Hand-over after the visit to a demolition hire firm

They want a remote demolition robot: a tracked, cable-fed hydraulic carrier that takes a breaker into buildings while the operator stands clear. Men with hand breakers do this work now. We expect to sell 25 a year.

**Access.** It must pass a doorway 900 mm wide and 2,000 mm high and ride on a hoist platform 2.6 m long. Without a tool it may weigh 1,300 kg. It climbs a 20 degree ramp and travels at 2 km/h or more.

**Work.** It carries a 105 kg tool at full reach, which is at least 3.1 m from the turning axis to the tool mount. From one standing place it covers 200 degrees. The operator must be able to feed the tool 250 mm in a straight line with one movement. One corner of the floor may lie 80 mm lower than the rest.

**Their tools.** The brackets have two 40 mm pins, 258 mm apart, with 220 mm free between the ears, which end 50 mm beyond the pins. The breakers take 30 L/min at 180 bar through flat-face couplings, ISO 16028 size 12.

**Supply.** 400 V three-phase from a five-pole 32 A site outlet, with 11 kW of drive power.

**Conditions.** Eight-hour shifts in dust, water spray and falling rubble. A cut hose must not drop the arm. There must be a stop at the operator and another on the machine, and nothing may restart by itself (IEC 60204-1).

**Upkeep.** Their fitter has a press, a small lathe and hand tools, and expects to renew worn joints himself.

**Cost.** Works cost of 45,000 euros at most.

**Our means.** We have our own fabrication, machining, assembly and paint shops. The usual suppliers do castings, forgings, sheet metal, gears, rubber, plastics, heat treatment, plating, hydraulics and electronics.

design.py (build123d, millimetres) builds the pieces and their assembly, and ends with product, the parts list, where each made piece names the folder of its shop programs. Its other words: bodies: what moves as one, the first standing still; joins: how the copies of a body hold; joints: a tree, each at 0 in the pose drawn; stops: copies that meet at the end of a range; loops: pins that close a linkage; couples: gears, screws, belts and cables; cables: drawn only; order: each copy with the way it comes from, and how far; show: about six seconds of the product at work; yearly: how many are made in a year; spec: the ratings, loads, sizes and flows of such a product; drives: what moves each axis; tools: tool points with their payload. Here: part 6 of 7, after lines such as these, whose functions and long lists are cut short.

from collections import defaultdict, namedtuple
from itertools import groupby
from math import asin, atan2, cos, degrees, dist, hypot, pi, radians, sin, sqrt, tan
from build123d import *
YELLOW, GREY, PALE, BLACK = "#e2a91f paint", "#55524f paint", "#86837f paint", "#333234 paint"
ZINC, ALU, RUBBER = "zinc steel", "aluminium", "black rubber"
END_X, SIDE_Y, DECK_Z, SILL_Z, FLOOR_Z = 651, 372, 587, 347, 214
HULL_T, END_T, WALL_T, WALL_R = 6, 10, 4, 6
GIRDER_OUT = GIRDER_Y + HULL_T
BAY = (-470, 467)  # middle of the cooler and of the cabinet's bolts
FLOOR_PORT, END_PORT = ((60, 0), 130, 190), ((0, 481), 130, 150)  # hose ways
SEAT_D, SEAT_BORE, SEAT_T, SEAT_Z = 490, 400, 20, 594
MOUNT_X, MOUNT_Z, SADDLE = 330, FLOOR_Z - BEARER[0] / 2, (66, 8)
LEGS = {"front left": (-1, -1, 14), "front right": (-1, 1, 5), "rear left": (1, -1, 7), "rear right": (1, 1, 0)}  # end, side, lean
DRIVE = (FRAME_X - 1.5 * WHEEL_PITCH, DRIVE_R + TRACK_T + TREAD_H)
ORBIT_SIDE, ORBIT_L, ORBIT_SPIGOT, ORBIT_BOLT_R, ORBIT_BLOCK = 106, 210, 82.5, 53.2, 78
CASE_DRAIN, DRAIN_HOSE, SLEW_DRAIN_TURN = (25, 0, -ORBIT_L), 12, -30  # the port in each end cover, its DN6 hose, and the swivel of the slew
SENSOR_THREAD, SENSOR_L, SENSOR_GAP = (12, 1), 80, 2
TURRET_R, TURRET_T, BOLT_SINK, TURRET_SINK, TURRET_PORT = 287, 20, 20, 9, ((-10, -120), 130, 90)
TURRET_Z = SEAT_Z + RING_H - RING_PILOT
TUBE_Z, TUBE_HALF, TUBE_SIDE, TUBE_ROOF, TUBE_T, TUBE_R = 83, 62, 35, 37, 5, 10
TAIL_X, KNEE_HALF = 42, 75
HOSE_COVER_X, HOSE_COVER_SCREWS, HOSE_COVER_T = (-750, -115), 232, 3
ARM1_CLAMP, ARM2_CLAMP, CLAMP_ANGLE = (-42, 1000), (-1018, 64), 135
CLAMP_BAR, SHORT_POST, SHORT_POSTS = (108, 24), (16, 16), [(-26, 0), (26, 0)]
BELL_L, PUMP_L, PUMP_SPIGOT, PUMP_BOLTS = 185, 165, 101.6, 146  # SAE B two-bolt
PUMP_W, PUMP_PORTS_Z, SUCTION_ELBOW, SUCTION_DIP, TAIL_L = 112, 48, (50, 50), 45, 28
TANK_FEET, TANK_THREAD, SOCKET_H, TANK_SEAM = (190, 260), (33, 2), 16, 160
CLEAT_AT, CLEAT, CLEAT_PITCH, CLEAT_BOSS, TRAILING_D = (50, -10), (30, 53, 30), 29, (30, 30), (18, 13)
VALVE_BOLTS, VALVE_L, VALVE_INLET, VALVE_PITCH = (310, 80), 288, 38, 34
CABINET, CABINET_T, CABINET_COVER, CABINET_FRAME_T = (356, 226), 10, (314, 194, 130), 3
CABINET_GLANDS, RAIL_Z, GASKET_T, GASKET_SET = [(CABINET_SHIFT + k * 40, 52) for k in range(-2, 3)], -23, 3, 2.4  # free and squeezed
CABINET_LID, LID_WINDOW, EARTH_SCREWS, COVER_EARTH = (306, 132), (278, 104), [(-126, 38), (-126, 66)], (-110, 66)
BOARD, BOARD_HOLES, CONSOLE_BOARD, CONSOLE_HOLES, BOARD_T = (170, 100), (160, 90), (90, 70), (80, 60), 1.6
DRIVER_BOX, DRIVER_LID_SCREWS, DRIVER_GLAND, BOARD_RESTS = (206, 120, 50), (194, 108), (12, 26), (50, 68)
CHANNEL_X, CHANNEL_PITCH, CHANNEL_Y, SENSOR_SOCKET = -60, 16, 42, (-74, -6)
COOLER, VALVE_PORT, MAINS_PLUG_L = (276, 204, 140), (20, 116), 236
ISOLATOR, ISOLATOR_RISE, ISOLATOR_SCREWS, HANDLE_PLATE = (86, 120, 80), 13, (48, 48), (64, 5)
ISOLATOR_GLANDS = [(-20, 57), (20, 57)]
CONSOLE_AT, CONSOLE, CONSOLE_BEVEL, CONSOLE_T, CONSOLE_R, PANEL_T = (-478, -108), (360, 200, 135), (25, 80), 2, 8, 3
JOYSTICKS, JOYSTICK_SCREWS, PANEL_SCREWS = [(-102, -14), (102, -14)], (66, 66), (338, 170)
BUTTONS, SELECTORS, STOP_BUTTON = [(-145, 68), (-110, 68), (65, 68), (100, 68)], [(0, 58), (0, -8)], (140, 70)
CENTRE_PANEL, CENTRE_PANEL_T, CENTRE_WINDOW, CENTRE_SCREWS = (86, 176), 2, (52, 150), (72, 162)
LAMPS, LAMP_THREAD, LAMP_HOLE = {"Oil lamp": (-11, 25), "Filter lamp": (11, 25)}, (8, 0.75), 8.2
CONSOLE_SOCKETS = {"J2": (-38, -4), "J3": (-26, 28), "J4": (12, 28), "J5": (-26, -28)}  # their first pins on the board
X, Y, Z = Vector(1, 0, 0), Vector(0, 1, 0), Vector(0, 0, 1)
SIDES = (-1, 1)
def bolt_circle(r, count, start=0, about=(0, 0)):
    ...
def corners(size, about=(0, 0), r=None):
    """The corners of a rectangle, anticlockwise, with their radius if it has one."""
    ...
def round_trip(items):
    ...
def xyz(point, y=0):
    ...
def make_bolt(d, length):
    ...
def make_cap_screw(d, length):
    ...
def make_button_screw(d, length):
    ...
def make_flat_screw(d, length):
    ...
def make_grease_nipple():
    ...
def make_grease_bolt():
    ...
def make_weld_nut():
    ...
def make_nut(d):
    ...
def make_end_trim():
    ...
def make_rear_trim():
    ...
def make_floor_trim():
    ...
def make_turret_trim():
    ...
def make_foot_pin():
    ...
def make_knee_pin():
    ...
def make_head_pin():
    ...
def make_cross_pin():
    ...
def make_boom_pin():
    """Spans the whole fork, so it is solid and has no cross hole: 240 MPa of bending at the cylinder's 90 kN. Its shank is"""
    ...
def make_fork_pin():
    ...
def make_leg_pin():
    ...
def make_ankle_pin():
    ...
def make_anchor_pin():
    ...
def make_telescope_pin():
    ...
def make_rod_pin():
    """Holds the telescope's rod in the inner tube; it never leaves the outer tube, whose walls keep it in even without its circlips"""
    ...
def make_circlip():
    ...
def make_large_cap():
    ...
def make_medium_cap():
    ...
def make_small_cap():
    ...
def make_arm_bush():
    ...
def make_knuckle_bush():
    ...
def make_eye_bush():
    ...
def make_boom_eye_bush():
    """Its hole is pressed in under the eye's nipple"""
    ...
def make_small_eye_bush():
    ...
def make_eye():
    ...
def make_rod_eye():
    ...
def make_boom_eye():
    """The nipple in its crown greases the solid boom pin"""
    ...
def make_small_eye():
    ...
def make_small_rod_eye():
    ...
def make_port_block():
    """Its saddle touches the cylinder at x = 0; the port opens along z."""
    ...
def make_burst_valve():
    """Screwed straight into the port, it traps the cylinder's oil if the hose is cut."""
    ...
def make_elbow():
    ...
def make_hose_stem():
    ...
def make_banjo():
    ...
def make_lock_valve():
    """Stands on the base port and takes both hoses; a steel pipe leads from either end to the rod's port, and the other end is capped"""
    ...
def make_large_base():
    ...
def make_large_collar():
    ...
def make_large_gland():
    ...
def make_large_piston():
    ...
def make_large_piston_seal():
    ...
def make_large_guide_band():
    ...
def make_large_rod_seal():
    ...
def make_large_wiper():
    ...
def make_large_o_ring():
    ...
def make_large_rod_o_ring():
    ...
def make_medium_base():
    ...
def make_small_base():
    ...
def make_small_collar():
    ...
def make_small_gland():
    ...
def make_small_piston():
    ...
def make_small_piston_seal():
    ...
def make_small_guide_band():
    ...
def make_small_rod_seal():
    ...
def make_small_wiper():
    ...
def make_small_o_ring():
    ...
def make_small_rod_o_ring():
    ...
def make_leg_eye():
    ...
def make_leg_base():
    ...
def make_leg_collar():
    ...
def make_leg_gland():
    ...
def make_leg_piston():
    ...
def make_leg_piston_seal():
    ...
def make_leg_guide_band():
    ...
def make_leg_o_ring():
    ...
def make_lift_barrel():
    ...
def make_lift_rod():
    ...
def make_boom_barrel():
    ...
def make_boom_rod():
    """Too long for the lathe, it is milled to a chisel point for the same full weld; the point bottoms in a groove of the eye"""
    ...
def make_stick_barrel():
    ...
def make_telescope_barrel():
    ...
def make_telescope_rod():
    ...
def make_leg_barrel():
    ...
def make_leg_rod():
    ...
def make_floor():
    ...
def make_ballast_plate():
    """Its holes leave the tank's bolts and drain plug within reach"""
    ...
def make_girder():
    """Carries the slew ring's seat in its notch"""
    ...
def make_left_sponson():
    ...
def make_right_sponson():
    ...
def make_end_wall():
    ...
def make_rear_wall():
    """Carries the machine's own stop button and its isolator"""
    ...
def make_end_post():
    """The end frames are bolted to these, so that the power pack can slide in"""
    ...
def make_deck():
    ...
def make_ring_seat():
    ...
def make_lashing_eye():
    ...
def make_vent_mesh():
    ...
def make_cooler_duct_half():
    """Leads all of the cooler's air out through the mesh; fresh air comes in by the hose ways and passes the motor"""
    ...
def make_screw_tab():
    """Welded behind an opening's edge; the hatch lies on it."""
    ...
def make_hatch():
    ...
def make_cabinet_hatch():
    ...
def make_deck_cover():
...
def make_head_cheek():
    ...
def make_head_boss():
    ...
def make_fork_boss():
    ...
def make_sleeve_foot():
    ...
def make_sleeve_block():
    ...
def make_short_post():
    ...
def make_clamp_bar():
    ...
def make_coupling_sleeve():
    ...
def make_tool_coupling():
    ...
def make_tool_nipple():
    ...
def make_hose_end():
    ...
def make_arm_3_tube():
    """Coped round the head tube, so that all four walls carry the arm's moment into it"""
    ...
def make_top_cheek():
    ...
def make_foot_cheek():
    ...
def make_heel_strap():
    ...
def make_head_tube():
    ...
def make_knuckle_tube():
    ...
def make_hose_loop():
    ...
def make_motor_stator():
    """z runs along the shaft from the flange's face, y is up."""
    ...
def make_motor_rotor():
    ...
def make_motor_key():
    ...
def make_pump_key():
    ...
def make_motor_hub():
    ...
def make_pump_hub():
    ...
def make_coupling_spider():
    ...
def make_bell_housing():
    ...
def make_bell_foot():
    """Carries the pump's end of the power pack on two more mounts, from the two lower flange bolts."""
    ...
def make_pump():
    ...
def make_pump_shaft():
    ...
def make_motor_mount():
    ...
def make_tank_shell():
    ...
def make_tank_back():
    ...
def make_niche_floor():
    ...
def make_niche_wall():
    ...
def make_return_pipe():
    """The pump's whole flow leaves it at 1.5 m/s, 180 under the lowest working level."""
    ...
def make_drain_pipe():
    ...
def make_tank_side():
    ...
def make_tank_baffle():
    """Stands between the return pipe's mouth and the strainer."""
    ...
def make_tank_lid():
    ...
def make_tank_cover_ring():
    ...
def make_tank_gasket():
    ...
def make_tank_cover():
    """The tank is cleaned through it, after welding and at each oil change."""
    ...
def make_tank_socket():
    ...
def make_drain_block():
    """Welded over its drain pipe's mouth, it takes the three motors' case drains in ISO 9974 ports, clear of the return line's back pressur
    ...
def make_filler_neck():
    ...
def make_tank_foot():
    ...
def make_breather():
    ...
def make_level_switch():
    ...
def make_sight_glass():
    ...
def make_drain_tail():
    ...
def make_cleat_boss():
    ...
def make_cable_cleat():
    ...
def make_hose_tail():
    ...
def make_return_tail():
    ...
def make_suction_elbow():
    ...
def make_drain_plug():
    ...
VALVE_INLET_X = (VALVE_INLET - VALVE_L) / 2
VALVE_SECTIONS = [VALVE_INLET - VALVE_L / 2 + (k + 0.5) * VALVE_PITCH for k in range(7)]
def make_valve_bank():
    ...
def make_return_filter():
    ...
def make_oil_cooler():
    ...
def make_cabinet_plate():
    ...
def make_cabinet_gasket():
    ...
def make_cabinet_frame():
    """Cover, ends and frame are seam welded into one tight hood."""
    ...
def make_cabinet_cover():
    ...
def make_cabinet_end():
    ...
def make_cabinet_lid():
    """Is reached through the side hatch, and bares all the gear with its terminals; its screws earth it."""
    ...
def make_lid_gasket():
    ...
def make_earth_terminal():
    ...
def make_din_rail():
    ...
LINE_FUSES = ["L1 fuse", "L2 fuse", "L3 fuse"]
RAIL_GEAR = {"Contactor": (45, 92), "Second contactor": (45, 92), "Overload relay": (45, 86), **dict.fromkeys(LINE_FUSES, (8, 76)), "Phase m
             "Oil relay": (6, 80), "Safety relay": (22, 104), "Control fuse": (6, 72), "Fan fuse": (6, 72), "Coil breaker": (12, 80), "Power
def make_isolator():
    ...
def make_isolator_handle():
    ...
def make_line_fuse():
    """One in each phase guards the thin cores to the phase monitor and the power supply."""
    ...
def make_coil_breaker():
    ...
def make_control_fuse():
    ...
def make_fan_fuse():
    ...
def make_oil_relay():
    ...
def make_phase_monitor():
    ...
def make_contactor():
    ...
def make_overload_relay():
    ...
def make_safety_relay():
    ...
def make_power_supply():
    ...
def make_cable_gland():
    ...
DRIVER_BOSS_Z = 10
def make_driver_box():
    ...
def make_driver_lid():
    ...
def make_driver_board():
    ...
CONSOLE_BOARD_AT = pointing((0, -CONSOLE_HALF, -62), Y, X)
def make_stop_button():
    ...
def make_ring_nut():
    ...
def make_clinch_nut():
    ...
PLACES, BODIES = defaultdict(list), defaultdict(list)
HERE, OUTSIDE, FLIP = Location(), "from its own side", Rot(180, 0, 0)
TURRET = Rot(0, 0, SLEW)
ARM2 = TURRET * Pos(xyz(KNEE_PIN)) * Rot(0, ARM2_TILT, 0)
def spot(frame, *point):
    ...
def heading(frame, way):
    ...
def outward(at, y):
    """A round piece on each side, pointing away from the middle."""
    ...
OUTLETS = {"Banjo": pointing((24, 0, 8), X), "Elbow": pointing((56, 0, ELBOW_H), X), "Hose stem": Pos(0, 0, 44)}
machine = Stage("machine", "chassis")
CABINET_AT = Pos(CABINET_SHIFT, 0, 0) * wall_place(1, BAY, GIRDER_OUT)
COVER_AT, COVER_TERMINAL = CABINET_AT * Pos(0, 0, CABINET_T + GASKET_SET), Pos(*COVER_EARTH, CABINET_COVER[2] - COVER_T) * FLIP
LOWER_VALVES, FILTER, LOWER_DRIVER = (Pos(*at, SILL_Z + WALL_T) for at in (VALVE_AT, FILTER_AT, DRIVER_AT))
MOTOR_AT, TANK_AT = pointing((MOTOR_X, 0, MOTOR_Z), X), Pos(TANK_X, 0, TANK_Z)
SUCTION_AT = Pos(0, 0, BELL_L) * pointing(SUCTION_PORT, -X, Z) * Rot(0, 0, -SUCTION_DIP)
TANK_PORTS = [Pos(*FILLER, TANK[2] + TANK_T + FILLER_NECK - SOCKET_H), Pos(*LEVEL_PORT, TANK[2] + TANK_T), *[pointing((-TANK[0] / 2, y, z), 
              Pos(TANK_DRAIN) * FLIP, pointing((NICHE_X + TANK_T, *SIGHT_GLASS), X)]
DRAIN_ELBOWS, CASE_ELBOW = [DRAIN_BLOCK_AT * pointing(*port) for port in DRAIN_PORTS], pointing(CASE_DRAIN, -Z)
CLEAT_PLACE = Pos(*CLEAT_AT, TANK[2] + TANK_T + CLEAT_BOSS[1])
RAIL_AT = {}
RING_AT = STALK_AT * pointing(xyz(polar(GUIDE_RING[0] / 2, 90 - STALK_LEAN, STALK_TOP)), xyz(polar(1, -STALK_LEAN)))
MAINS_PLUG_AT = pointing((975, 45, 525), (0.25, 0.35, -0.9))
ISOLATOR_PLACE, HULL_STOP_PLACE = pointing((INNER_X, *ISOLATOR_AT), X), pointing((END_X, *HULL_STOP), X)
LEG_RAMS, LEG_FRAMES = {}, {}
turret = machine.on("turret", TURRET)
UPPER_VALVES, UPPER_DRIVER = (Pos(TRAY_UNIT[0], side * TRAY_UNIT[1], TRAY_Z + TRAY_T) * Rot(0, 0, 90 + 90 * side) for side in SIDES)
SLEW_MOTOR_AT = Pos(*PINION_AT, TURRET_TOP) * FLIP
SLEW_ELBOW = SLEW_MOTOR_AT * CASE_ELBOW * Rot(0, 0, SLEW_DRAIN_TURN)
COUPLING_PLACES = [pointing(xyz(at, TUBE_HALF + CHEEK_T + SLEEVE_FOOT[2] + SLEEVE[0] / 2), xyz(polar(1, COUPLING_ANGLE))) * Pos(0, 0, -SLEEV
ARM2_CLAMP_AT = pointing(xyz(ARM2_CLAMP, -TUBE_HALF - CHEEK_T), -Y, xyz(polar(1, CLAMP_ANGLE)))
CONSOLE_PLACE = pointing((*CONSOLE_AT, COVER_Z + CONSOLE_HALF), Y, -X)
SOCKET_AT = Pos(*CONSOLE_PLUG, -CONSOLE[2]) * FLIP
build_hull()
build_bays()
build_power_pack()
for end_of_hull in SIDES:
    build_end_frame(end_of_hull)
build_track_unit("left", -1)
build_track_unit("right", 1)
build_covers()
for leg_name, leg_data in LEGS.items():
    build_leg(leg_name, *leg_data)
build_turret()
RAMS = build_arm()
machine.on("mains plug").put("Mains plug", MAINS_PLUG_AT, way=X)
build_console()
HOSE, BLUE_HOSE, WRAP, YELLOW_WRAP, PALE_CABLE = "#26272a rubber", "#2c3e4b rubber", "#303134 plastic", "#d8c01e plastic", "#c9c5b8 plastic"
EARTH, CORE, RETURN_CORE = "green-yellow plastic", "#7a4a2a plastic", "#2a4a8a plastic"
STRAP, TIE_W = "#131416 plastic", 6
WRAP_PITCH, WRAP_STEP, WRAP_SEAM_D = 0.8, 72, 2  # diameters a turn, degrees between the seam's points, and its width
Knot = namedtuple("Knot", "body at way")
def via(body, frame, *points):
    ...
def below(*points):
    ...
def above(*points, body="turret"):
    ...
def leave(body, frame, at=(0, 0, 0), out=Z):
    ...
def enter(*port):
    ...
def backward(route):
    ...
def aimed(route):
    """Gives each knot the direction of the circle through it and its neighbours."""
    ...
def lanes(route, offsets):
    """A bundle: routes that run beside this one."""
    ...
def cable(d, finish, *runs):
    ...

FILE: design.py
def along_span(start, end, step):
    """Points and directions on the curve between two knots."""
    reach = (end.at - start.at).length / 3
    curve = Edge.make_bezier(start.at, start.at + start.way * reach, end.at - end.way * reach, end.at)
    count = round(curve.length / step)
    return [(curve @ (k / count), curve % (k / count)) for k in range(count)]


def spiral_wrap(d, finish, route):
    """A sleeve of plastic strip that is wound round hoses, and the seam between its turns."""
    cable(d, finish, route)
    for body, knots in groupby(route, lambda knot: knot.body):
        knots, spoke, seam = list(knots), Vector(1, 1, 1), []
        for start, end in zip(knots, knots[1:]):
            for at, way in along_span(start, end, WRAP_PITCH * d * WRAP_STEP / 360):
                spoke = (spoke - way * way.dot(spoke)).normalized().rotate(Axis((0, 0, 0), way), WRAP_STEP)
                seam.append(Knot(body, at + spoke * (d / 2), None))
        if seam:
            cable(WRAP_SEAM_D, STRAP, seam)


def cable_tie(d, knot):
    cable(d, STRAP, [knot._replace(at=knot.at + knot.way * (side * TIE_W / 2)) for side in SIDES])


def service_port(body, bank, section, side):
    return leave(body, bank, (VALVE_SECTIONS[section], side * VALVE_PORT[0], VALVE_PORT[1]))


def steel_pipe(ram):
    cable(8, ZINC, leave(ram.body, ram.pipe[0]), enter(ram.body, ram.pipe[1]))


UPPER_BANK = TURRET * UPPER_VALVES


def lay_oil_circuit():
    """Tank, pump, both valve banks, cooler, filter, and back to the tank; the pump's load signal and its case drain."""
    suction, back, drain = (TANK_AT * port * Pos(0, 0, SOCKET_H + TAIL_L) for port in TANK_PORTS[2:5])
    pump, cooler_x = MOTOR_AT * Pos(0, 0, BELL_L), BAY[0] + COOLER[0] / 2
    cable(42, HOSE, leave("chassis", suction), enter("chassis", MOTOR_AT * SUCTION_AT, xyz(SUCTION_ELBOW[::-1]), X))
    cable(19, HOSE, leave("chassis", pump, (PUMP_W / 2, 0, PUMP_PORTS_Z), X), below((60, 135, 412)), enter("chassis", LOWER_VALVES, (VALVE_INLET_X, -42, 80), -Y))
    cable(19, HOSE, leave("chassis", LOWER_VALVES, (-VALVE_L / 2, -15, 85), -X), below((-100, 232, 450), (-148, 180, 490), (-140, 95, 560), (-140, -80, 560), (-165, -180, 500), (-240, -255, 440)),
          enter("chassis", HERE, (cooler_x, -265, 430), X))
    cable(19, HOSE, leave("chassis", HERE, (cooler_x, -290, 545), X), below((0, -285, 555), (150, -268, 552)), enter("chassis", FILTER, (70, 0, 120)))
    cable(25, HOSE, leave("chassis", FILTER, (60, 48, 89), Y), enter("chassis", back))
    cable(10, HOSE, leave("chassis", LOWER_VALVES, (VALVE_INLET_X + 8, -42, 102), -Y), below((70, 135, 470)), enter("chassis", pump, (32, 90, 70), X))
    cable(19, HOSE, leave("chassis", pump, (-32, 80, 85), -X), below((212, -78, 490)), enter("chassis", drain))
    twist = below((-5, 183, 505), (5, 85, 545)) + above((-35, -70, 600), (TURRET_PORT[0][0], TURRET_PORT[0][1], TURRET_Z + 10), (70, -160, 715))
    for d, (y, z), lane in zip((19, 19, 10), ((-22, 40), (22, 40), (0, 75)), lanes(twist, bolt_circle(12, 3))):
        cable(d, HOSE, leave("chassis", LOWER_VALVES, (VALVE_INLET_X, y, 112), (0, -1, 1.1)), lane, enter("turret", UPPER_BANK, (-VALVE_L / 2, y, z), -X))


def lay_track_hoses():
    for section, side in enumerate(SIDES, 2):
        y = side * (WHEEL_MOTOR_Y - ORBIT_L + 34)
        run = below((180 + side * 18, 183, 500), (215 + side * 14, 122, 408), (165 + side * 12, 45 + side * 35, 272), (FLOOR_PORT[0][0], side * 55, FLOOR_Z),
                    (-100, side * 85, 162), (-MOUNT_X, y, DRIVE[1]))
        for port, lane in zip(SIDES, lanes(run, [(-8, 0), (8, 0)])):
            cable(13, HOSE, service_port("chassis", LOWER_VALVES, section, port), lane, enter("chassis", HERE, (DRIVE[0] + ORBIT_BLOCK, y + port * 14, DRIVE[1]), X))


def lay_case_drains():
    """A hose from each orbital motor straight to the tank; the slew motor's passes the turret's hose way, and has a slack loop under the slew axis."""
    *left_and_right, top = (enter("chassis", TANK_AT * elbow * OUTLETS["Elbow"]) for elbow in DRAIN_ELBOWS)
    runs = ([(-100, -34, 163), (57, 5, 218), (154, 16, 247), (276, 0, 298)], [(-100, 49, 163), (57, 26, 216), (154, 33, 247), (276, 54, 298)])
    for motor, run, elbow in zip(outward(DRIVE, WHEEL_MOTOR_Y), runs, left_and_right):
        cable(DRAIN_HOSE, HOSE, leave("chassis", motor * CASE_ELBOW * OUTLETS["Elbow"]), below(*run), elbow)
    under_ram = above((273, 91, 856), (293, 92, 807), (275, 65, 743), (171, -22, 727), (137, -65, 722), (95, -94, 697), (35, -99, 669), (-17, -76, 578))
    loop = below((-16, -7, 546), (37, 30, 529), (76, 24, 518), (168, -94, 493), (224, -117, 498))
    cable(DRAIN_HOSE, HOSE, leave("turret", TURRET * SLEW_ELBOW * OUTLETS["Elbow"]), under_ram, loop, top)


# Each pair leaves the hull in a wrapped coil that hangs free, and that its leg pulls open: over 900 lie between the end wall and the lock valve,
LEG_COILS = {
    "front left": [(END_X, -25, 500), (694, -72, 498), (754, -74, 500), (788, 4, 464), (792, 62, 424), (824, 54, 346), (822, -30, 326), (818, -82, 366), (788, -110, 402)],
    "front right": [(END_X, 12, 530), (714, -10, 540), (788, 14, 534), (792, 66, 516), (746, 94, 494), (684, 66, 466), (688, 4, 422), (744, 0, 394), (772, 48, 384), (774, 96, 388)],
    "rear left": [(END_X, 0, 432), (698, 10, 450), (698, 140, 470), (690, 180, 424), (686, 158, 374), (704, 70, 366), (740, 14, 378), (770, -45, 380), (775, -105, 384)],
    "rear right": [(END_X, -20, 458), (684, -52, 462), (692, -154, 474), (692, -190, 422), (688, -152, 366), (700, -72, 378), (750, -2, 412), (768, 58, 386), (774, 94, 378)],
}
UNDER_ISOLATOR = {-1: [(625, 142, 476), (622, 98, 414), (622, 30, 420)], 1: [(625, 130, 484), (628, 72, 438), (626, 24, 446)]}
BESIDE_BARREL = [(64, 436), (62, 360), (52, 250)]  # from the cylinder's axis, and from the ankle pin


def lay_leg_hoses():
    for section, (label, (end, side, _)) in zip((0, 1, 4, 5), LEGS.items()):
        ram, shift = LEG_RAMS[label], side * 12
        if end < 0:
            run = below((-20, 290 + shift, 550), (-125, 262 + shift, 528), (-205 - shift, 183, 505), (-330, 132 + shift, 570), (-500, 112 + shift, 590), (-598, 41 + shift, 575))
        else:
            run = below((300, 262 + shift, 545), (410, 235 + shift, 598), (520, 180 + shift, 612), (595, 140 - side * 5, 600), (625, 138 - side * 5, 550), *UNDER_ISOLATOR[side])
        *coil, over_anchor = [(end * x, y, z) for x, y, z in LEG_COILS[label]]
        route = aimed(run + below(*coil) + via(f"{label} leg rod", HERE, over_anchor) + via(ram.body, ram.group.frame, xyz(BESIDE_BARREL[0])))[:-1]
        spiral_wrap(26, WRAP, route[len(run) + 1:])
        for port, lane, outlet in zip(SIDES, lanes(route, [(-5, 0), (5, 0)]), ram.ports):
            beside_barrel = via(ram.body, ram.group.frame, *[(x, -port * 10, z) for x, z in BESIDE_BARREL])
            cable(9, HOSE, service_port("chassis", LOWER_VALVES, section, port), lane, beside_barrel, enter(ram.body, outlet))
        steel_pipe(ram)


def lay_turret_hoses():
    lift = RAMS["lift"]
    for side in SIDES:
        cable(13, HOSE, service_port("turret", UPPER_BANK, 5, side), above((385, -105 + side * 12, 955 - side * 8), (340, 20, 975 - side * 8), (285, PINION_AT[1] - side * 15, 915)),
              enter("turret", TURRET * SLEW_MOTOR_AT, (ORBIT_BLOCK, side * 15, 34 - ORBIT_L), X))
    for side, run, outlet in zip(SIDES, ([(465, -160, 905)], [(420, -115, 900), (310, -35, 955)]), lift.ports):
        cable(15, HOSE, service_port("turret", UPPER_BANK, 6, side), above(*run), enter(lift.body, outlet))


def under_cover(side):
    return [Knot("arm 2", spot(ARM2, x, side * 35, TUBE_Z + 89), heading(ARM2, -X)) for x in HOSE_COVER_X[::-1]]


def lay_left_bundle():
    """Two hoses each for the third cylinder and the tool cylinder, and the tool's pilot and leak-oil lines."""
    stick, tool = RAMS["stick"], RAMS["tool"]
    foot = above((-70, -245, 712), (-140, -250, 714), (-198, -232, 756)) + above((-212, -219, 794), (-183, -190, 868), body="arm 1")
    run = above((183, -214, 858), (70, -235, 775)) + foot + above((-110, -153, 932), (ARM1_CLAMP[0] + 24, -155, ARM1_CLAMP[1] - 24), (48, -155, 1045), (135, -158, 1083),
                                                                     (291, -150, 1077), (404, -152, 1090), (498, -162, 1150), body="arm 1")
    run += above((535, -150, 1236), (508, -100, 1325), body="arm 2") + under_cover(-1)
    bundle = lanes(run, [(a, b) for b in (-15, 0, 15) for a in (-7.5, 7.5)])
    spiral_wrap(58, YELLOW_WRAP, aimed(run)[2:2 + len(foot)])
    for k in (10, 11, 13):
        cable_tie(50, aimed(run)[k])
    clamped = leave("arm 2", ARM2 * ARM2_CLAMP_AT, (0, 0, SHORT_POST[1] / 2), Y)
    fanned = [via("arm 2", ARM2, before) + leave("arm 2", ARM2 * ARM2_CLAMP_AT, (x, 0, SHORT_POST[1] / 2), Y)
              for x, before in ((-44, (-880, -84, 105)), (-9, (-885, -80, 127)), (9, (-890, -72, 146)), (44, (-905, -62, 166)))]
    loop = above((-548, -114, 1265), (-522, -114, 1146), (-471, -118, 1010), (-478, -128, 932), body="arm 2")
    loop += above((-540, -136, 896), (-607, -130, 935), (-628, -120, 1010), (-611, -110, 1146), (-610, -105, 1245), (-657, -103, 1282), (-703, -103, 1225), (-714, -100, 1084),
                  (-722, -88, 974), body="telescope")
    spiral_wrap(50, WRAP, aimed(clamped + loop)[len(clamped):])
    # all four hoses follow both bights of the loop, which the telescope and arm 3 pull open: the shortest has 1330 from the clamp, and spans 1090 at most
    into_rod_side = above((-652, -48, 1292), (-658, 14, 1266), body="telescope") + above((-630, 25, 1164), (-655, -32, 1118), body=stick.body)
    tails = [(None, above((-712, -62, 860), body=stick.body), stick, 0), (-4, into_rod_side, stick, 1),
             (-5, above((-615, -103, 1260), (-680, -98, 1345), (-800, -95, 1378), body="telescope"), tool, 0), (-1, above((-745, -95, 1005), (-815, -82, 980), (-890, -68, 1030), body=tool.body), tool, 1)]
    for k, (lane, onward, (upto, tail, ram, port)) in enumerate(zip(bundle, lanes(clamped + loop, corners((15, 15))), tails)):
        cable(15, BLUE_HOSE if ram is tool else HOSE, service_port("turret", UPPER_BANK, k // 2, SIDES[k % 2]), lane, fanned[k], onward[1:upto], tail, enter(ram.body, ram.ports[port]))
    for side, lane in zip(SIDES, bundle[4:]):
        over = via("arm 2", ARM2, (-860, -52, 200 + side * 7), (-985 - side * 10, -8, 232), (-1010 - side * 10, 95, 200), (-965 - side * 14, 150, 125), (-935 - side * 14, 150, 55))
        cable(12, HOSE, leave("turret", UPPER_BANK, (VALVE_INLET_X, side * 20, 112), (-1, 0, 1)), lane[1:], over)
        cable(22, ZINC, aimed(over)[-2:])


def lay_right_bundle():
    """Two hoses each for the second cylinder and the telescope; pressure, return and a second return for the tool."""
    boom, telescope = RAMS["boom"], RAMS["telescope"]
    run = above((235, -135, 900), (110, -150, 830), (35, -130, 750), (20, -55, 730), (20, 60, 730), (2, 165, 722), (-70, 238, 712), (-140, 248, 714), (-215, 224, 775))
    run += above((-200, 188, 875), (-115, 160, 922), (ARM1_CLAMP[0] + 24, 151, ARM1_CLAMP[1] - 24), (70, 164, 1030), (202, 168, 1062), (348, 160, 1084), body="arm 1")
    bundle = lanes(run, [(0, 0), *bolt_circle(16, 6, 30)])
    spiral_wrap(58, YELLOW_WRAP, aimed(run)[6:8])
    spiral_wrap(58, WRAP, aimed(run)[-3:])
    knee = above((500, 160, 1102), (590, 155, 1165), body="arm 1") + above((580, 140, 1265), body="arm 2")
    along = above((470, 112, 1325), (192, 95, 1325), (-65, 105, 1305), (-170, 125, 1312), body="arm 2")
    spiral_wrap(36, WRAP, aimed(run + knee + along)[len(run):-1])
    union = Pos(heading(boom.group.frame, -Z) * 45) * boom.ports[1]
    cable(10, BLACK, leave(boom.body, boom.ports[0]), leave(boom.body, boom.ports[0], (0, 0, 343)), enter(boom.body, union, (0, 0, 0), -Z))
    for side, lane, onward, outlet in zip(SIDES, bundle[:2], lanes(knee + along, [(0, 7.5), (0, -7.5)]), (union, boom.ports[1])):
        cable(15, HOSE, service_port("turret", UPPER_BANK, 2, side), lane, onward, enter(boom.body, outlet))
    for side, lane, outlet in zip(SIDES, bundle[2:4], telescope.ports):
        wide = above((525, 140 + side * 7, 1085), (639, 115 + side * 7, 1130), body="arm 1") + above((685, 70 + side * 7, 1215), (655, 20 + side * 7, 1290), body="arm 2")
        cable(11, HOSE, service_port("turret", UPPER_BANK, 3, side), lane, wide, leave("arm 2", ARM2, (TAIL_X + HULL_T, side * 9, TUBE_Z + 44), -X), enter("arm 2", outlet))
    steel_pipe(telescope)
    sources = [service_port("turret", UPPER_BANK, 4, side) for side in SIDES] + [leave("turret", UPPER_BANK, (VALVE_INLET_X, 0, 112), (-1, 0, 1))]
    tucked = above((490, 155, 1102), (598, 126, 1154), body="arm 1") + above((630, 95, 1258), (563, 64, 1360), body="arm 2") + under_cover(1)
    spiral_wrap(46, WRAP, aimed(tucked)[:4])
    for k, (source, lane, onward, place) in enumerate(zip(sources, bundle[4:], lanes(tucked, bolt_circle(11.5, 3, 90)), COUPLING_PLACES)):
        cable(19, HOSE, source, lane[k // 2:], onward, enter("arm 2", ARM2 * place * FLIP, (0, 0, 50)))


def terminal_x(device, lane):
    pitch = 0 if device in LINE_FUSES else min(7, RAIL_GEAR[device][0] / 3)
    return RAIL_AT[device].position.X + lane * pitch


def cabinet_wire(d, start, end, lane=0, finish=CORE):
    """A core between two terminals on top of the gear on the rail."""
    (x0, z0), (x1, z1) = [(terminal_x(name, lane), CABINET_T + depth) for name, depth in (start, end)]
    cable(d, finish, leave("chassis", CABINET_AT, (x0, RAIL_Z + 45, z0), Y), via("chassis", CABINET_AT, ((x0 + x1) / 2, RAIL_Z + 70, (z0 + z1) / 2)),
          enter("chassis", CABINET_AT, (x1, RAIL_Z + 45, z1), Y))


def cabinet_gland(number, device, cores, d, tier=0, finish=CORE):
    """A cable's cores from their terminals, three to a tier, to a gland; gives the place where the cable goes on."""
    x, y = CABINET_GLANDS[number]
    for k in range(cores):
        lane, row = k % 3 - 1, tier + k // 3
        cable(d, finish, leave("chassis", CABINET_AT, (terminal_x(device, lane), RAIL_Z + 45, CABINET_T + 22 + 6 * row), Y),
              enter("chassis", CABINET_AT, (x + lane * d, y - k // 3 * d, CABINET_T)))
    return leave("chassis", CABINET_AT, (x, y, CABINET_T), -Z) + leave("chassis", CABINET_AT, (x, y, -22), -Z)


def driver_gland(body, box, end, side):
    """From the board's terminals out through a gland."""
    return [knot for x in (BOARD[0] / 2 - 5, DRIVER_BOX[0] / 2 + 10) for knot in leave(body, box, (end * x, side * DRIVER_GLAND[0], DRIVER_GLAND[1]), X * end)]


# From the first contactor's make contact, which lies across the start button and behind the stop button, to both contactors' coils
HOLDING_CHAIN = ["Contactor", "Overload relay", "Phase monitor", "Oil relay", "Second contactor", "Contactor"]


def lay_cables():
    for lane, fuse in enumerate(LINE_FUSES, -1):
        cabinet_wire(4, ("Contactor", 50), ("Second contactor", 50), lane)
        cabinet_wire(4, ("Second contactor", 68), ("Overload relay", 68), lane)
        cabinet_wire(4, ("Contactor", 30), (fuse, 30 + 12 * lane), lane)  # the mains' full section, up to the fuse
        cabinet_wire(2.5, (fuse, 54), ("Phase monitor", 32 + 8 * lane), lane)
        cabinet_wire(2.5, (fuse, 58), ("Power supply", 60 + 8 * lane), lane)
    for fuse in ("Coil breaker", "Control fuse", "Fan fuse"):
        cabinet_wire(3, ("Power supply", 84), (fuse, 56))
    for fuse, lane in (("Coil breaker", 1), ("Control fuse", 0)):
        cabinet_wire(2, (fuse, 46), ("Safety relay", 64), lane)
    cabinet_wire(3, ("Safety relay", 86), ("Second contactor", 78), 1)  # the valve coils' feed
    for start, end in zip(HOLDING_CHAIN, HOLDING_CHAIN[1:]):
        cabinet_wire(2, (start, 62), (end, 56), 1)
    for device in ("Safety relay", "Oil relay", "Contactor", "Second contactor"):  # 0 V
        cabinet_wire(2, ("Power supply", 74), (device, 42), -1, RETURN_CORE)
    for start, end in round_trip(["Safety relay", "Contactor", "Second contactor"]):  # the mirror contacts' loop
        cabinet_wire(2, (start, 78), (end, 74))
    mains_earth, motor_earth = (enter("chassis", CABINET_AT, (x + 20, y, CABINET_T + 3.5), X) for x, y in EARTH_SCREWS)
    for (x, y), terminal in zip(CABINET_GLANDS, (mains_earth, motor_earth)):
        cable(4, EARTH, leave("chassis", CABINET_AT, (x, y + 4, CABINET_T), (-1, 0, 2)), terminal)
    cable(2.5, EARTH, leave("chassis", CABINET_AT * RAIL_AT["Power supply"], (14, 45, 10), Y), via("chassis", CABINET_AT, (40, 78, 24), (-60, 78, 20)), motor_earth)
    cable(4, EARTH, leave("chassis", COVER_AT * COVER_TERMINAL, (20, 0, 3.5), X), via("chassis", CABINET_AT, (-62, 78, 80)), motor_earth)
    for lane in (-2, 0, 2):  # the bus pair, and the core from the filter's switch to its lamp
        cable(2, RUBBER, *(way("chassis", CABINET_AT, (x, y + 4 + lane, CABINET_T)) for way, (x, y) in zip((leave, enter), CABINET_GLANDS[2:4])))
    for number in (2, 3, 4):  # 0 V of the control box, the valve drivers and the fan
        cabinet_gland(number, "Power supply", 1, 2, number - 2, RETURN_CORE)
    cabinet_gland(2, "Control fuse", 1, 2)
    cabinet_gland(2, "Contactor", 2, 2, 3)  # the make contact, to the start button
    cabinet_gland(2, "Oil relay", 1, 2, 1)  # the break contact, to the oil lamp
    cabinet_wire(2, ("Control fuse", 38), ("Oil relay", 48))
    cabinet_gland(3, "Control fuse", 2, 2, 1)  # to the oil switch and the filter's switch
    cabinet_gland(3, "Oil relay", 1, 2)
    switched, inboard, stop = lanes(below((-250, 128, 555), (-90, 135, 556), (120, 70, 550)), [(-9, 0), (9, 0), (2, -14)])
    outboard = lanes(leave("chassis", HERE, (END_X, CLEAT_AT[1], 610), X) + below((790, -5, 622)) + leave("chassis", RING_AT), [(-14, 0), (14, 0)])
    mains, control = (leave("chassis", TANK_AT * CLEAT_PLACE, (0, side * CLEAT_PITCH / 2, CLEAT[2] / 2), X) + after for side, after in zip(SIDES, outboard))
    supply, load = (leave("chassis", ISOLATOR_PLACE, (*at, -ISOLATOR[2]), -Z) + leave("chassis", ISOLATOR_PLACE, (*at, -ISOLATOR[2] - 22), -Z) for at in ISOLATOR_GLANDS)
    cable(TRAILING_D[0], RUBBER, supply, below((464, 74, 578), (394, 78, 578), (322, 20, 598), (380, -46, 612), (465, -28, 609)), mains, enter("mains plug", MAINS_PLUG_AT, (0, 0, 0), -Z))
    cable(TRAILING_D[0], RUBBER, cabinet_gland(0, "Contactor", 3, 4), below((-350, 115, 548)), switched, below((260, 70, 560), (345, 92, 578), (420, 103, 604), (485, 98, 590)), backward(load))
    cable(6, RUBBER, cabinet_gland(4, "Safety relay", 4, 2, 3), below((-520, 120, 570), (-400, 125, 565)), stop, below((270, -40, 560), (350, -70, 590), (500, -76, 590), (565, -76, 568)),
          enter("chassis", HULL_STOP_PLACE, (0, 0, -40), -Z))
    cable(TRAILING_D[0], RUBBER, leave("mains plug", MAINS_PLUG_AT, (0, 0, MAINS_PLUG_L)), below((1010, 190, 150), (1130, 170, 14), (1350, 0, 9), (1500, -400, 9)))
    cable(TRAILING_D[1], PALE_CABLE, cabinet_gland(2, "Safety relay", 7, 2), below((-460, 118, 552)), inboard, below((270, 25, 558), (355, 22, 573), (440, 10, 598)), control,
          below((975, -45, 490), (940, -200, 330), (760, -400, 190), (450, -560, 14), (100, -720, 7), (-300, -800, 7), (-520, -650, 25), (-530, -540, 250), (-490, -490, 560)),
          enter("control box", CONSOLE_PLACE * SOCKET_AT, (0, 0, 138)))
    cable(16, RUBBER, cabinet_gland(1, "Overload relay", 3, 4), enter("chassis", MOTOR_AT, (75, 155, -335), X))
    feed, fan = cabinet_gland(3, "Second contactor", 1, 3), cabinet_gland(4, "Fan fuse", 1, 2)
    cable(9, RUBBER, fan, below((-540, 70, 575), (-520, -70, 575)), enter("chassis", HERE, xyz(BAY, -GIRDER_OUT) + Z * 25, (-0.4, 1, 1)))
    cable(10, RUBBER, feed, below((-512, 115, 560), (-420, 150, 595), (-260, 150, 530), (-140, 205, 500), (40, 320, 540), (450, 335, 480), (612, 335, 425)),
          backward(driver_gland("chassis", LOWER_DRIVER, 1, 1)))
    cable(10, RUBBER, driver_gland("chassis", LOWER_DRIVER, 1, -1), below((622, 235, 430), (540, 215, 490), (290, 205, 500), (215, 140, 520), (60, 20, 560)),
          above((15, -70, 600), (30, -110, TURRET_Z + 10), (85, -105, 705), (135, -55, 735), (200, 0, 742), (258, 55, 750), (262, 100, 780), (220, 135, 800), (182, 152, 762)),
          backward(driver_gland("turret", TURRET * UPPER_DRIVER, 1, 1)))
    for side in SIDES:
        under_ram = above((478 + side * 8, 120, 735), *[(x, y, 748 + side * 8) for x, y in ((420, 82), (382, 40), (395, -55))], (470, -76, 760), (540, -125 + side * 25, 778))
        for body, box, row, bank, run in (("chassis", LOWER_DRIVER, side, LOWER_VALVES, []), ("turret", TURRET * UPPER_DRIVER, -side, UPPER_BANK, under_ram)):
            loom = lanes(driver_gland(body, box, -1, row) + run + via(body, bank, (VALVE_L / 2 + 21, side * 52, 90)), [(0, 0), *bolt_circle(3, 6)])
            for k, (x, lane) in enumerate(zip(VALVE_SECTIONS, loom)):
                plug_x = CHANNEL_X + k * CHANNEL_PITCH
                plug = leave(body, box, (plug_x, row * CHANNEL_Y, DRIVER_BOSS_Z + 8), (0, -row, 1)) + via(body, box, (plug_x - 7, row * (CHANNEL_Y - 20), DRIVER_GLAND[1] + 2))
                cable(3, RUBBER, plug, lane, via(body, bank, (x + 18, side * 52, 84)), enter(body, bank, (x, side * 52, 60.5)))
    cable(3, RUBBER, leave("chassis", LOWER_DRIVER, (*SENSOR_SOCKET, DRIVER_BOSS_Z + 8)), driver_gland("chassis", LOWER_DRIVER * Pos(0, 0, 4.5), -1, -1),
          enter("chassis", LOWER_VALVES, (VALVE_L / 2, 0, 70), X))
    switches = (below((280, 110, 562), (335, 130, 595), (380, 135, 630)) + enter("chassis", TANK_AT * TANK_PORTS[1], (0, 0, SOCKET_H + 26)),
                below((225, 0, 565), (255, -110, 520), (255, -183, 490)) + enter("chassis", FILTER, (90, 30, 120)))
    for side, switch in zip(SIDES, switches):
        x, y = CABINET_GLANDS[3]
        through_gland = [knot for z in (CABINET_T, -22) for knot in leave("chassis", CABINET_AT, (x + side * 2.5, y + 6.5, z), -Z)]
        run = below(*[(x, y - side * 2.5, z) for x, y, z in ((-490, 118, 572), (-400, 100, 585), (-280, 105, 568), (-90, 105, 568), (140, 80, 568))])
        cable(4, RUBBER, through_gland, run, switch)
    box, runs = TURRET * UPPER_DRIVER, ([(200, 165, 722), (185, 100, 735), (150, 55, 740), (165, 33, 715)], [(190, 190, 712), (90, 205, 690), (25, 195, 690)])
    for side, at, run in zip(SIDES, SLEW_SENSORS, runs):
        plug = leave("turret", box, (*SENSOR_SOCKET, DRIVER_BOSS_Z + 8)) + via("turret", box, (-50, -12 + side * 2, 36), (50, -12 + side * 2, 36))
        cable(3, RUBBER, plug, driver_gland("turret", box * Pos(0, side * 2), 1, -1), above(*run), enter("turret", TURRET, (*at, SEAT_Z + SENSOR_GAP + SENSOR_L)))


def lay_console_leads():
    body, board = "control box", CONSOLE_PLACE * CONSOLE_BOARD_AT

    def plug(name, along=0, up=0):
        x, y = CONSOLE_SOCKETS[name]
        return enter(body, board, (x + along, y + up, 16))

    def socket(x):
        return leave(body, CONSOLE_PLACE * SOCKET_AT, (x, -8, -10), -Z)

    for at, name in zip(JOYSTICKS, ("J3", "J4")):
        cable(4, RUBBER, leave(body, CONSOLE_PLACE, (*at, -55), -Z), plug(name, 6))
    function, reset, stop, start = BUTTONS
    for k, at in enumerate(sorted([function, *SELECTORS]), 1):
        cable(2.5, RUBBER, leave(body, CONSOLE_PLACE, (*at, PANEL_T - 40), -Z), via(body, CONSOLE_PLACE, *[(at[0] / 3, 10, -62)] * (at[1] > 0)), plug("J5", 2.5 * k))
    cable(4, RUBBER, socket(-38), plug("J2", up=4))
    for x, at in ((-26, reset), (18, stop), (28, start), (38, STOP_BUTTON), (48, STOP_BUTTON)):
        cable(4, RUBBER, socket(x), via(body, CONSOLE_PLACE, ((x + at[0]) / 2, 15, -85)), enter(body, CONSOLE_PLACE, (*at, PANEL_T - 40), -Z))
    for x, y in LAMPS.values():
        cable(3, RUBBER, socket(x / 2), via(body, CONSOLE_PLACE, (x, 0, -80)), enter(body, CONSOLE_PLACE, (x, y, PANEL_T + CENTRE_PANEL_T - 24), -Z))


lay_oil_circuit()
lay_track_hoses()
lay_case_drains()
lay_leg_hoses()
lay_turret_hoses()
lay_left_bundle()
lay_right_bundle()
lay_cables()
lay_console_leads()


def copies(name, shape):
    return [place * shape for place in PLACES[name]]


if __name__ == "__main__":
    assembly = Compound(children=[
        *copies("Floor", make_floor()),  # Floor
        *copies("Track bearer", make_track_bearer()),  # Track bearer
        *copies("Bearer stub", make_bearer_stub()),  # Bearer stub
        *copies("Girder", make_girder()),  # Girder
        *copies("End post", make_end_post()),  # End post
        *copies("Left sponson", make_left_sponson()),  # Left sponson

        *copies("Screw tab", make_screw_tab()),  # Screw tab
        *copies("Weld nut", make_weld_nut()),  # Weld nut
        *copies("Vent mesh", make_vent_mesh()),  # Vent mesh
        *copies("Cooler duct half", make_cooler_duct_half()),  # Cooler duct half
        *copies("Right sponson", make_right_sponson()),  # Right sponson
        *copies("Ring seat", make_ring_seat()),  # Ring seat
        *copies("Deck", make_deck()),  # Deck
        *copies("Slew stop", make_slew_stop()),  # Slew stop
        *copies("Floor trim", make_floor_trim()),  # Floor trim
        *copies("Valve bank", make_valve_bank()),  # Valve bank
        *copies("Cap screw M8x25", make_cap_screw(8, 25)),  # Cap screw M8x25
        *copies("Return filter", make_return_filter()),  # Return filter
        *copies("Driver box", make_driver_box()),  # Driver box
        *copies("Driver board", make_driver_board()),  # Driver board
        *copies("Button screw M3x8", make_button_screw(3, 8)),  # Button screw M3x8
        *copies("Driver lid", make_driver_lid()),  # Driver lid
        *copies("Button screw M4x12", make_button_screw(4, 12)),  # Button screw M4x12
        *copies("Cabinet plate", make_cabinet_plate()),  # Cabinet plate
        *copies("Din rail", make_din_rail()),  # Din rail
        *copies("Button screw M5x10", make_button_screw(5, 10)),  # Button screw M5x10
        *copies("Phase monitor", make_phase_monitor()),  # Phase monitor
        *copies("Contactor", make_contactor()),  # Contactor
        *copies("Overload relay", make_overload_relay()),  # Overload relay
        *copies("Safety relay", make_safety_relay()),  # Safety relay
        *copies("Line fuse", make_line_fuse()),  # Line fuse
        *copies("Coil breaker", make_coil_breaker()),  # Coil breaker
        *copies("Control fuse", make_control_fuse()),  # Control fuse
        *copies("Fan fuse", make_fan_fuse()),  # Fan fuse
        *copies("Oil relay", make_oil_relay()),  # Oil relay
        *copies("Power supply", make_power_supply()),  # Power supply
        *copies("Earth terminal", make_earth_terminal()),  # Earth terminal
        *copies("Bolt M6x10", make_bolt(6, 10)),  # Bolt M6x10
        *copies("Cabinet gasket", make_cabinet_gasket()),  # Cabinet gasket
        *copies("Cabinet frame", make_cabinet_frame()),  # Cabinet frame
        *copies("Cabinet cover", make_cabinet_cover()),  # Cabinet cover
        *copies("Cabinet end", make_cabinet_end()),  # Cabinet end
        *copies("Clinch nut", make_clinch_nut()),  # Clinch nut
        *copies("Bolt M6x12", make_bolt(6, 12)),  # Bolt M6x12
        *copies("Cover nut", make_cover_nut()),  # Cover nut
        *copies("Button screw M5x12", make_button_screw(5, 12)),  # Button screw M5x12
        *copies("Cable gland", make_cable_gland()),  # Cable gland
        *copies("Oil cooler", make_oil_cooler()),  # Oil cooler
        *copies("Bolt M8x16", make_bolt(8, 16)),  # Bolt M8x16
        *copies("Lid gasket", make_lid_gasket()),  # Lid gasket
        *copies("Cabinet lid", make_cabinet_lid()),  # Cabinet lid
        *copies("Motor stator", make_motor_stator()),  # Motor stator
        *copies("Motor rotor", make_motor_rotor()),  # Motor rotor
        *copies("Motor key", make_motor_key()),  # Motor key
        *copies("Motor hub", make_motor_hub()),  # Motor hub
        *copies("Coupling spider", make_coupling_spider()),  # Coupling spider
        *copies("Bell housing", make_bell_housing()),  # Bell housing
        *copies("Bell foot", make_bell_foot()),  # Bell foot
        *copies("Pump shaft", make_pump_shaft()),  # Pump shaft
        *copies("Pump", make_pump()),  # Pump
        *copies("Pump key", make_pump_key()),  # Pump key
        *copies("Pump hub", make_pump_hub()),  # Pump hub
        *copies("Bolt M12x35", make_bolt(12, 35)),  # Bolt M12x35
        *copies("Suction elbow", make_suction_elbow()),  # Suction elbow
        *copies("Motor mount", make_motor_mount()),  # Motor mount
        *copies("Nut M12", make_nut(12)),  # Nut M12
        *copies("Tank shell", make_tank_shell()),  # Tank shell
        *copies("Tank baffle", make_tank_baffle()),  # Tank baffle
        *copies("Return pipe", make_return_pipe()),  # Return pipe
        *copies("Drain pipe", make_drain_pipe()),  # Drain pipe
        *copies("Tank back", make_tank_back()),  # Tank back
        *copies("Tank side", make_tank_side()),  # Tank side
        *copies("Niche floor", make_niche_floor()),  # Niche floor
        *copies("Niche wall", make_niche_wall()),  # Niche wall
        *copies("Tank lid", make_tank_lid()),  # Tank lid
        *copies("Filler neck", make_filler_neck()),  # Filler neck
        *copies("Tank foot", make_tank_foot()),  # Tank foot
        *copies("Tank socket", make_tank_socket()),  # Tank socket
        *copies("Drain block", make_drain_block()),  # Drain block
        *copies("Tank cover ring", make_tank_cover_ring()),  # Tank cover ring
        *copies("Cleat boss", make_cleat_boss()),  # Cleat boss
        *copies("Tank gasket", make_tank_gasket()),  # Tank gasket
        *copies("Tank cover", make_tank_cover()),  # Tank cover
        *copies("Cable cleat", make_cable_cleat()),  # Cable cleat
        *copies("Bolt M8x40", make_bolt(8, 40)),  # Bolt M8x40
        *copies("Breather", make_breather()),  # Breather
        *copies("Level switch", make_level_switch()),  # Level switch
        *copies("Hose tail", make_hose_tail()),  # Hose tail
        *copies("Return tail", make_return_tail()),  # Return tail
        *copies("Drain tail", make_drain_tail()),  # Drain tail
        *copies("Drain plug", make_drain_plug()),  # Drain plug
        *copies("Sight glass", make_sight_glass()),  # Sight glass
        *copies("Bolt M12x16", make_bolt(12, 16)),  # Bolt M12x16
        *copies("Bolt M10x16", make_bolt(10, 16)),  # Bolt M10x16
        *copies("Ballast plate", make_ballast_plate()),  # Ballast plate
        *copies("Beam plate", make_beam_plate()),  # Beam plate
        *copies("Beam flange", make_beam_flange()),  # Beam flange
        *copies("Leg stop", make_leg_stop()),  # Leg stop
        *copies("Beam boss", make_beam_boss()),  # Beam boss
        *copies("End wall", make_end_wall()),  # End wall
        *copies("Lashing eye", make_lashing_eye()),  # Lashing eye
        *copies("Beam bracket", make_beam_bracket()),  # Beam bracket
        *copies("Knuckle bush", make_knuckle_bush()),  # Knuckle bush
        *copies("End trim", make_end_trim()),  # End trim
        *copies("Rear trim", make_rear_trim()),  # Rear trim
        *copies("Bolt M12x25", make_bolt(12, 25)),  # Bolt M12x25
        *copies("Rear beam plate", make_rear_beam_plate()),  # Rear beam plate
        *copies("Rear wall", make_rear_wall()),  # Rear wall
        *copies("Stalk plate", make_stalk_plate()),  # Stalk plate
        *copies("Cable stalk", make_cable_stalk()),  # Cable stalk
        *copies("Cable ring", make_cable_ring()),  # Cable ring
        *copies("Isolator", make_isolator()),  # Isolator
        *copies("Isolator handle", make_isolator_handle()),  # Isolator handle
        *copies("Button screw M5x25", make_button_screw(5, 25)),  # Button screw M5x25
        *copies("Stop button", make_stop_button()),  # Stop button
        *copies("Ring nut", make_ring_nut()),  # Ring nut
        *copies("Left track beam", make_left_track_beam()),  # Left track beam
        *copies("Wheel axle", make_wheel_axle()),  # Wheel axle
        *copies("Track beam nose", make_track_beam_nose()),  # Track beam nose
        *copies("Mount saddle", make_mount_saddle()),  # Mount saddle
        *copies("Slotted saddle", make_slotted_saddle()),  # Slotted saddle
        *copies("Frame packer", make_frame_packer()),  # Frame packer
        *copies("Frame plate", make_frame_plate()),  # Frame plate
        *copies("Scraper block", make_scraper_block()),  # Scraper block
        *copies("Tension lug", make_tension_lug()),  # Tension lug
        *copies("Bolt M12x50", make_bolt(12, 50)),  # Bolt M12x50
        *copies("Idler slider", make_idler_slider()),  # Idler slider
        *copies("Tension dog", make_tension_dog()),  # Tension dog
        *copies("Bolt M12x45", make_bolt(12, 45)),  # Bolt M12x45
        *copies("Wheel motor", make_wheel_motor()),  # Wheel motor
        *copies("Wheel motor shaft", make_wheel_motor_shaft()),  # Wheel motor shaft
        *copies("Shaft key", make_shaft_key()),  # Shaft key
        *copies("Bolt M12x40", make_bolt(12, 40)),  # Bolt M12x40
        *copies("Sprocket hub", make_sprocket_hub()),  # Sprocket hub
        *copies("Sprocket", make_sprocket()),  # Sprocket
        *copies("Sprocket flange", make_sprocket_flange()),  # Sprocket flange
        *copies("Flat screw M6x16", make_flat_screw(6, 16)),  # Flat screw M6x16
        *copies("Shaft washer", make_shaft_washer()),  # Shaft washer
        *copies("Bolt M10x20", make_bolt(10, 20)),  # Bolt M10x20
        *copies("Road wheel", make_road_wheel()),  # Road wheel
        *copies("Road tyre", make_road_tyre()),  # Road tyre
        *copies("Bearing outer ring", make_bearing_outer_ring()),  # Bearing outer ring
        *copies("Bearing inner ring", make_bearing_inner_ring()),  # Bearing inner ring
        *copies("Bearing spacer", make_bearing_spacer()),  # Bearing spacer
        *copies("Axle washer", make_axle_washer()),  # Axle washer
        *copies("Hub cap", make_hub_cap()),  # Hub cap
        *copies("Track", make_track()),  # Track
        *copies("Drive wheel", make_drive_wheel()),  # Drive wheel
        *copies("Drive tyre", make_drive_tyre()),  # Drive tyre
        *copies("Cap screw M8x70", make_cap_screw(8, 70)),  # Cap screw M8x70
        *copies("Mount collar", make_mount_collar()),  # Mount collar
        *copies("Cap screw M16x30", make_cap_screw(16, 30)),  # Cap screw M16x30
        *copies("Right track beam", make_right_track_beam()),  # Right track beam
        *copies("Deck cover", make_deck_cover()),  # Deck cover
        *copies("Deck cover side", make_deck_cover_side()),  # Deck cover side
        *copies("Reflector", make_reflector()),  # Reflector
        *copies("Bolt M6x8", make_bolt(6, 8)),  # Bolt M6x8
        *copies("Rear deck cover", make_rear_deck_cover()),  # Rear deck cover
        *copies("Hatch", make_hatch()),  # Hatch
        *copies("Button screw M6x10", make_button_screw(6, 10)),  # Button screw M6x10
        *copies("Cabinet hatch", make_cabinet_hatch()),  # Cabinet hatch
        *copies("Leg side", make_leg_side()),  # Leg side
        *copies("Leg boss", make_leg_boss()),  # Leg boss
        *copies("Ankle boss", make_ankle_boss()),  # Ankle boss
        *copies("Leg shin", make_leg_shin()),  # Leg shin
        *copies("Leg cuff", make_leg_cuff()),  # Leg cuff
        *copies("Leg back", make_leg_back()),  # Leg back
        *copies("Leg tip", make_leg_tip()),  # Leg tip
        *copies("Foot plate", make_foot_plate()),  # Foot plate
        *copies("Sole plate", make_sole_plate()),  # Sole plate
        *copies("Foot pad", make_foot_pad()),  # Foot pad
        *copies("Button screw M10x25", make_button_screw(10, 25)),  # Button screw M10x25
        *copies("Nut M10", make_nut(10)),  # Nut M10
        *copies("Leg barrel", make_leg_barrel()),  # Leg barrel
        *copies("Leg base", make_leg_base()),  # Leg base
        *copies("Leg collar", make_leg_collar()),  # Leg collar
        *copies("Leg eye", make_leg_eye()),  # Leg eye
        *copies("Small eye bush", make_small_eye_bush()),  # Small eye bush
        *copies("Leg rod", make_leg_rod()),  # Leg rod
        *copies("Small rod eye", make_small_rod_eye()),  # Small rod eye
        *copies("Small eye", make_small_eye()),  # Small eye
        *copies("Leg gland", make_leg_gland()),  # Leg gland
        *copies("Small rod seal", make_small_rod_seal()),  # Small rod seal
        *copies("Leg o ring", make_leg_o_ring()),  # Leg o ring
        *copies("Small wiper", make_small_wiper()),  # Small wiper
        *copies("Leg piston", make_leg_piston()),  # Leg piston
        *copies("Small rod o ring", make_small_rod_o_ring()),  # Small rod o ring
        *copies("Cap screw M12x30", make_cap_screw(12, 30)),  # Cap screw M12x30
        *copies("Leg piston seal", make_leg_piston_seal()),  # Leg piston seal
        *copies("Leg guide band", make_leg_guide_band()),  # Leg guide band
        *copies("Cap screw M8x20", make_cap_screw(8, 20)),  # Cap screw M8x20
        *copies("Lock valve", make_lock_valve()),  # Lock valve
        *copies("Banjo", make_banjo()),  # Banjo
        *copies("Anchor pin", make_anchor_pin()),  # Anchor pin
        *copies("Small cap", make_small_cap()),  # Small cap
        *copies("Bolt M8x20", make_bolt(8, 20)),  # Bolt M8x20
        *copies("Grease nipple", make_grease_nipple()),  # Grease nipple
        *copies("Leg pin", make_leg_pin()),  # Leg pin
        *copies("Grey cap", make_medium_cap()),  # Grey cap
        *copies("Ankle pin", make_ankle_pin()),  # Ankle pin
        *copies("Slew inner ring", make_slew_inner_ring()),  # Slew inner ring
        *copies("Slew outer ring", make_slew_outer_ring()),  # Slew outer ring
        *copies("Cap screw M12x45", make_cap_screw(12, 45)),  # Cap screw M12x45
        *copies("Turret plate", make_turret_plate()),  # Turret plate
        *copies("Turret rib", make_turret_rib()),  # Turret rib
        *copies("Fork boss", make_fork_boss()),  # Fork boss
        *copies("Foot barrel", make_foot_barrel()),  # Foot barrel
        *copies("Foot lug", make_foot_lug()),  # Foot lug
        *copies("Turret tray", make_turret_tray()),  # Turret tray
        *copies("Hood post", make_hood_post()),  # Hood post
        *copies("Hood rest", make_hood_rest()),  # Hood rest
        *copies("Orbital motor", make_orbital_motor()),  # Orbital motor
        *copies("Orbital shaft", make_orbital_shaft()),  # Orbital shaft
        *copies("Slew pinion", make_slew_pinion()),  # Slew pinion
        *copies("Turret trim", make_turret_trim()),  # Turret trim
        *copies("Slew sensor", make_slew_sensor()),  # Slew sensor
        *copies("Lift barrel", make_lift_barrel()),  # Lift barrel
        *copies("Large base", make_large_base()),  # Large base
        *copies("Large collar", make_large_collar()),  # Large collar
        *copies("Eye", make_eye()),  # Eye
        *copies("Port block", make_port_block()),  # Port block
        *copies("Eye bush", make_eye_bush()),  # Eye bush
        *copies("Lift rod", make_lift_rod()),  # Lift rod
        *copies("Rod eye", make_rod_eye()),  # Rod eye
        *copies("Large gland", make_large_gland()),  # Large gland
        *copies("Large rod seal", make_large_rod_seal()),  # Large rod seal
        *copies("Large o ring", make_large_o_ring()),  # Large o ring
        *copies("Large wiper", make_large_wiper()),  # Large wiper
        *copies("Large piston", make_large_piston()),  # Large piston
        *copies("Large rod o ring", make_large_rod_o_ring()),  # Large rod o ring
        *copies("Cap screw M16x35", make_cap_screw(16, 35)),  # Cap screw M16x35
        *copies("Large piston seal", make_large_piston_seal()),  # Large piston seal
        *copies("Large guide band", make_large_guide_band()),  # Large guide band
        *copies("Cap screw M6x20", make_cap_screw(6, 20)),  # Cap screw M6x20
        *copies("Burst valve", make_burst_valve()),  # Burst valve
        *copies("Elbow", make_elbow()),  # Elbow
        *copies("Hose stem", make_hose_stem()),  # Hose stem
        *copies("Fork pin", make_fork_pin()),  # Fork pin
        *copies("Medium cap", make_medium_cap()),  # Medium cap
        *copies("Hood top", make_hood_top()),  # Hood top
        *copies("Left hood bevel", make_left_hood_bevel()),  # Left hood bevel
        *copies("Right hood bevel", make_right_hood_bevel()),  # Right hood bevel
        *copies("Hood side", make_hood_side()),  # Hood side
        *copies("Hood skirt", make_hood_skirt()),  # Hood skirt
        *copies("Hood door", make_hood_door()),  # Hood door
        *copies("Button screw M6x8", make_button_screw(6, 8)),  # Button screw M6x8
        *copies("Arm 1 back", make_arm_1_back()),  # Arm 1 back
        *copies("Arm 1 web", make_arm_1_web()),  # Arm 1 web
        *copies("Arm 1 belly", make_arm_1_belly()),  # Arm 1 belly
        *copies("Arm 1 side", make_arm_1_side()),  # Arm 1 side
        *copies("Foot boss", make_foot_boss()),  # Foot boss
        *copies("Knee boss", make_knee_boss()),  # Knee boss
        *copies("Cross boss", make_cross_boss()),  # Cross boss
        *copies("Clamp post", make_clamp_post()),  # Clamp post
        *copies("Arm bush", make_arm_bush()),  # Arm bush
        *copies("Hose clamp", make_hose_clamp()),  # Hose clamp
        *copies("Foot pin", make_foot_pin()),  # Foot pin
        *copies("Large cap", make_large_cap()),  # Large cap
        *copies("Grease bolt", make_grease_bolt()),  # Grease bolt
        *copies("Button screw M5x16", make_button_screw(5, 16)),  # Button screw M5x16
        *copies("Cross pin", make_cross_pin()),  # Cross pin
        *copies("Boom barrel", make_boom_barrel()),  # Boom barrel
        *copies("Boom rod", make_boom_rod()),  # Boom rod
        *copies("Boom eye", make_boom_eye()),  # Boom eye
        *copies("Boom eye bush", make_boom_eye_bush()),  # Boom eye bush
        *copies("Outer tube half", make_outer_tube_half()),  # Outer tube half
        *copies("Mouth flange", make_mouth_flange()),  # Mouth flange
        *copies("Front cheek", make_front_cheek()),  # Front cheek
        *copies("Boom boss", make_boom_boss()),  # Boom boss
        *copies("Rear cheek", make_rear_cheek()),  # Rear cheek
        *copies("Telescope boss", make_telescope_boss()),  # Telescope boss
        *copies("Knee tube", make_knee_tube()),  # Knee tube
        *copies("Tail roof", make_tail_roof()),  # Tail roof
        *copies("Tail plate", make_tail_plate()),  # Tail plate
        *copies("Spine", make_spine()),  # Spine
        *copies("Sleeve foot", make_sleeve_foot()),  # Sleeve foot
        *copies("Coupling sleeve", make_coupling_sleeve()),  # Coupling sleeve
        *copies("Sleeve block", make_sleeve_block()),  # Sleeve block
        *copies("Short post", make_short_post()),  # Short post
        *copies("Inner tube half", make_inner_tube_half()),  # Inner tube half
        *copies("Rod boss", make_rod_boss()),  # Rod boss
        *copies("Tube nose", make_tube_nose()),  # Tube nose
        *copies("Head cheek", make_head_cheek()),  # Head cheek
        *copies("Head boss", make_head_boss()),  # Head boss
        *copies("Pad shim", make_pad_shim()),  # Pad shim
        *copies("Tail pad", make_tail_pad()),  # Tail pad
        *copies("Flat screw M5x12", make_flat_screw(5, 12)),  # Flat screw M5x12
        *copies("Telescope barrel", make_telescope_barrel()),  # Telescope barrel
        *copies("Small base", make_small_base()),  # Small base
        *copies("Small collar", make_small_collar()),  # Small collar
        *copies("Telescope rod", make_telescope_rod()),  # Telescope rod
        *copies("Small gland", make_small_gland()),  # Small gland
        *copies("Small o ring", make_small_o_ring()),  # Small o ring
        *copies("Small piston", make_small_piston()),  # Small piston
        *copies("Small piston seal", make_small_piston_seal()),  # Small piston seal
        *copies("Small guide band", make_small_guide_band()),  # Small guide band
        *copies("Cap screw M5x16", make_cap_screw(5, 16)),  # Cap screw M5x16
        *copies("Rod pin", make_rod_pin()),  # Rod pin
        *copies("Circlip", make_circlip()),  # Circlip
        *copies("Telescope pin", make_telescope_pin()),  # Telescope pin
        *copies("Mouth pad", make_mouth_pad()),  # Mouth pad
        *copies("Bolt M5x12", make_bolt(5, 12)),  # Bolt M5x12
        *copies("Wiper plate", make_wiper_plate()),  # Wiper plate
        *copies("Hose cover", make_hose_cover()),  # Hose cover
        *copies("Bolt M6x25", make_bolt(6, 25)),  # Bolt M6x25
        *copies("Hose end", make_hose_end()),  # Hose end
        *copies("Clamp bar", make_clamp_bar()),  # Clamp bar
        *copies("Knee pin", make_knee_pin()),  # Knee pin
        *copies("Boom pin", make_boom_pin()),  # Boom pin
        *copies("Tool coupling", make_tool_coupling()),  # Tool coupling
        *copies("Tool nipple", make_tool_nipple()),  # Tool nipple
        *copies("Arm 3 tube", make_arm_3_tube()),  # Arm 3 tube
        *copies("Top cheek", make_top_cheek()),  # Top cheek
        *copies("Ear boss", make_ear_boss()),  # Ear boss
        *copies("Heel strap", make_heel_strap()),  # Heel strap
        *copies("Foot cheek", make_foot_cheek()),  # Foot cheek
        *copies("Head tube", make_head_tube()),  # Head tube
        *copies("Knuckle tube", make_knuckle_tube()),  # Knuckle tube
        *copies("Hose loop", make_hose_loop()),  # Hose loop
        *copies("Head pin", make_head_pin()),  # Head pin
        *copies("Stick barrel", make_stick_barrel()),  # Stick barrel
        *copies("Medium base", make_medium_base()),  # Medium base
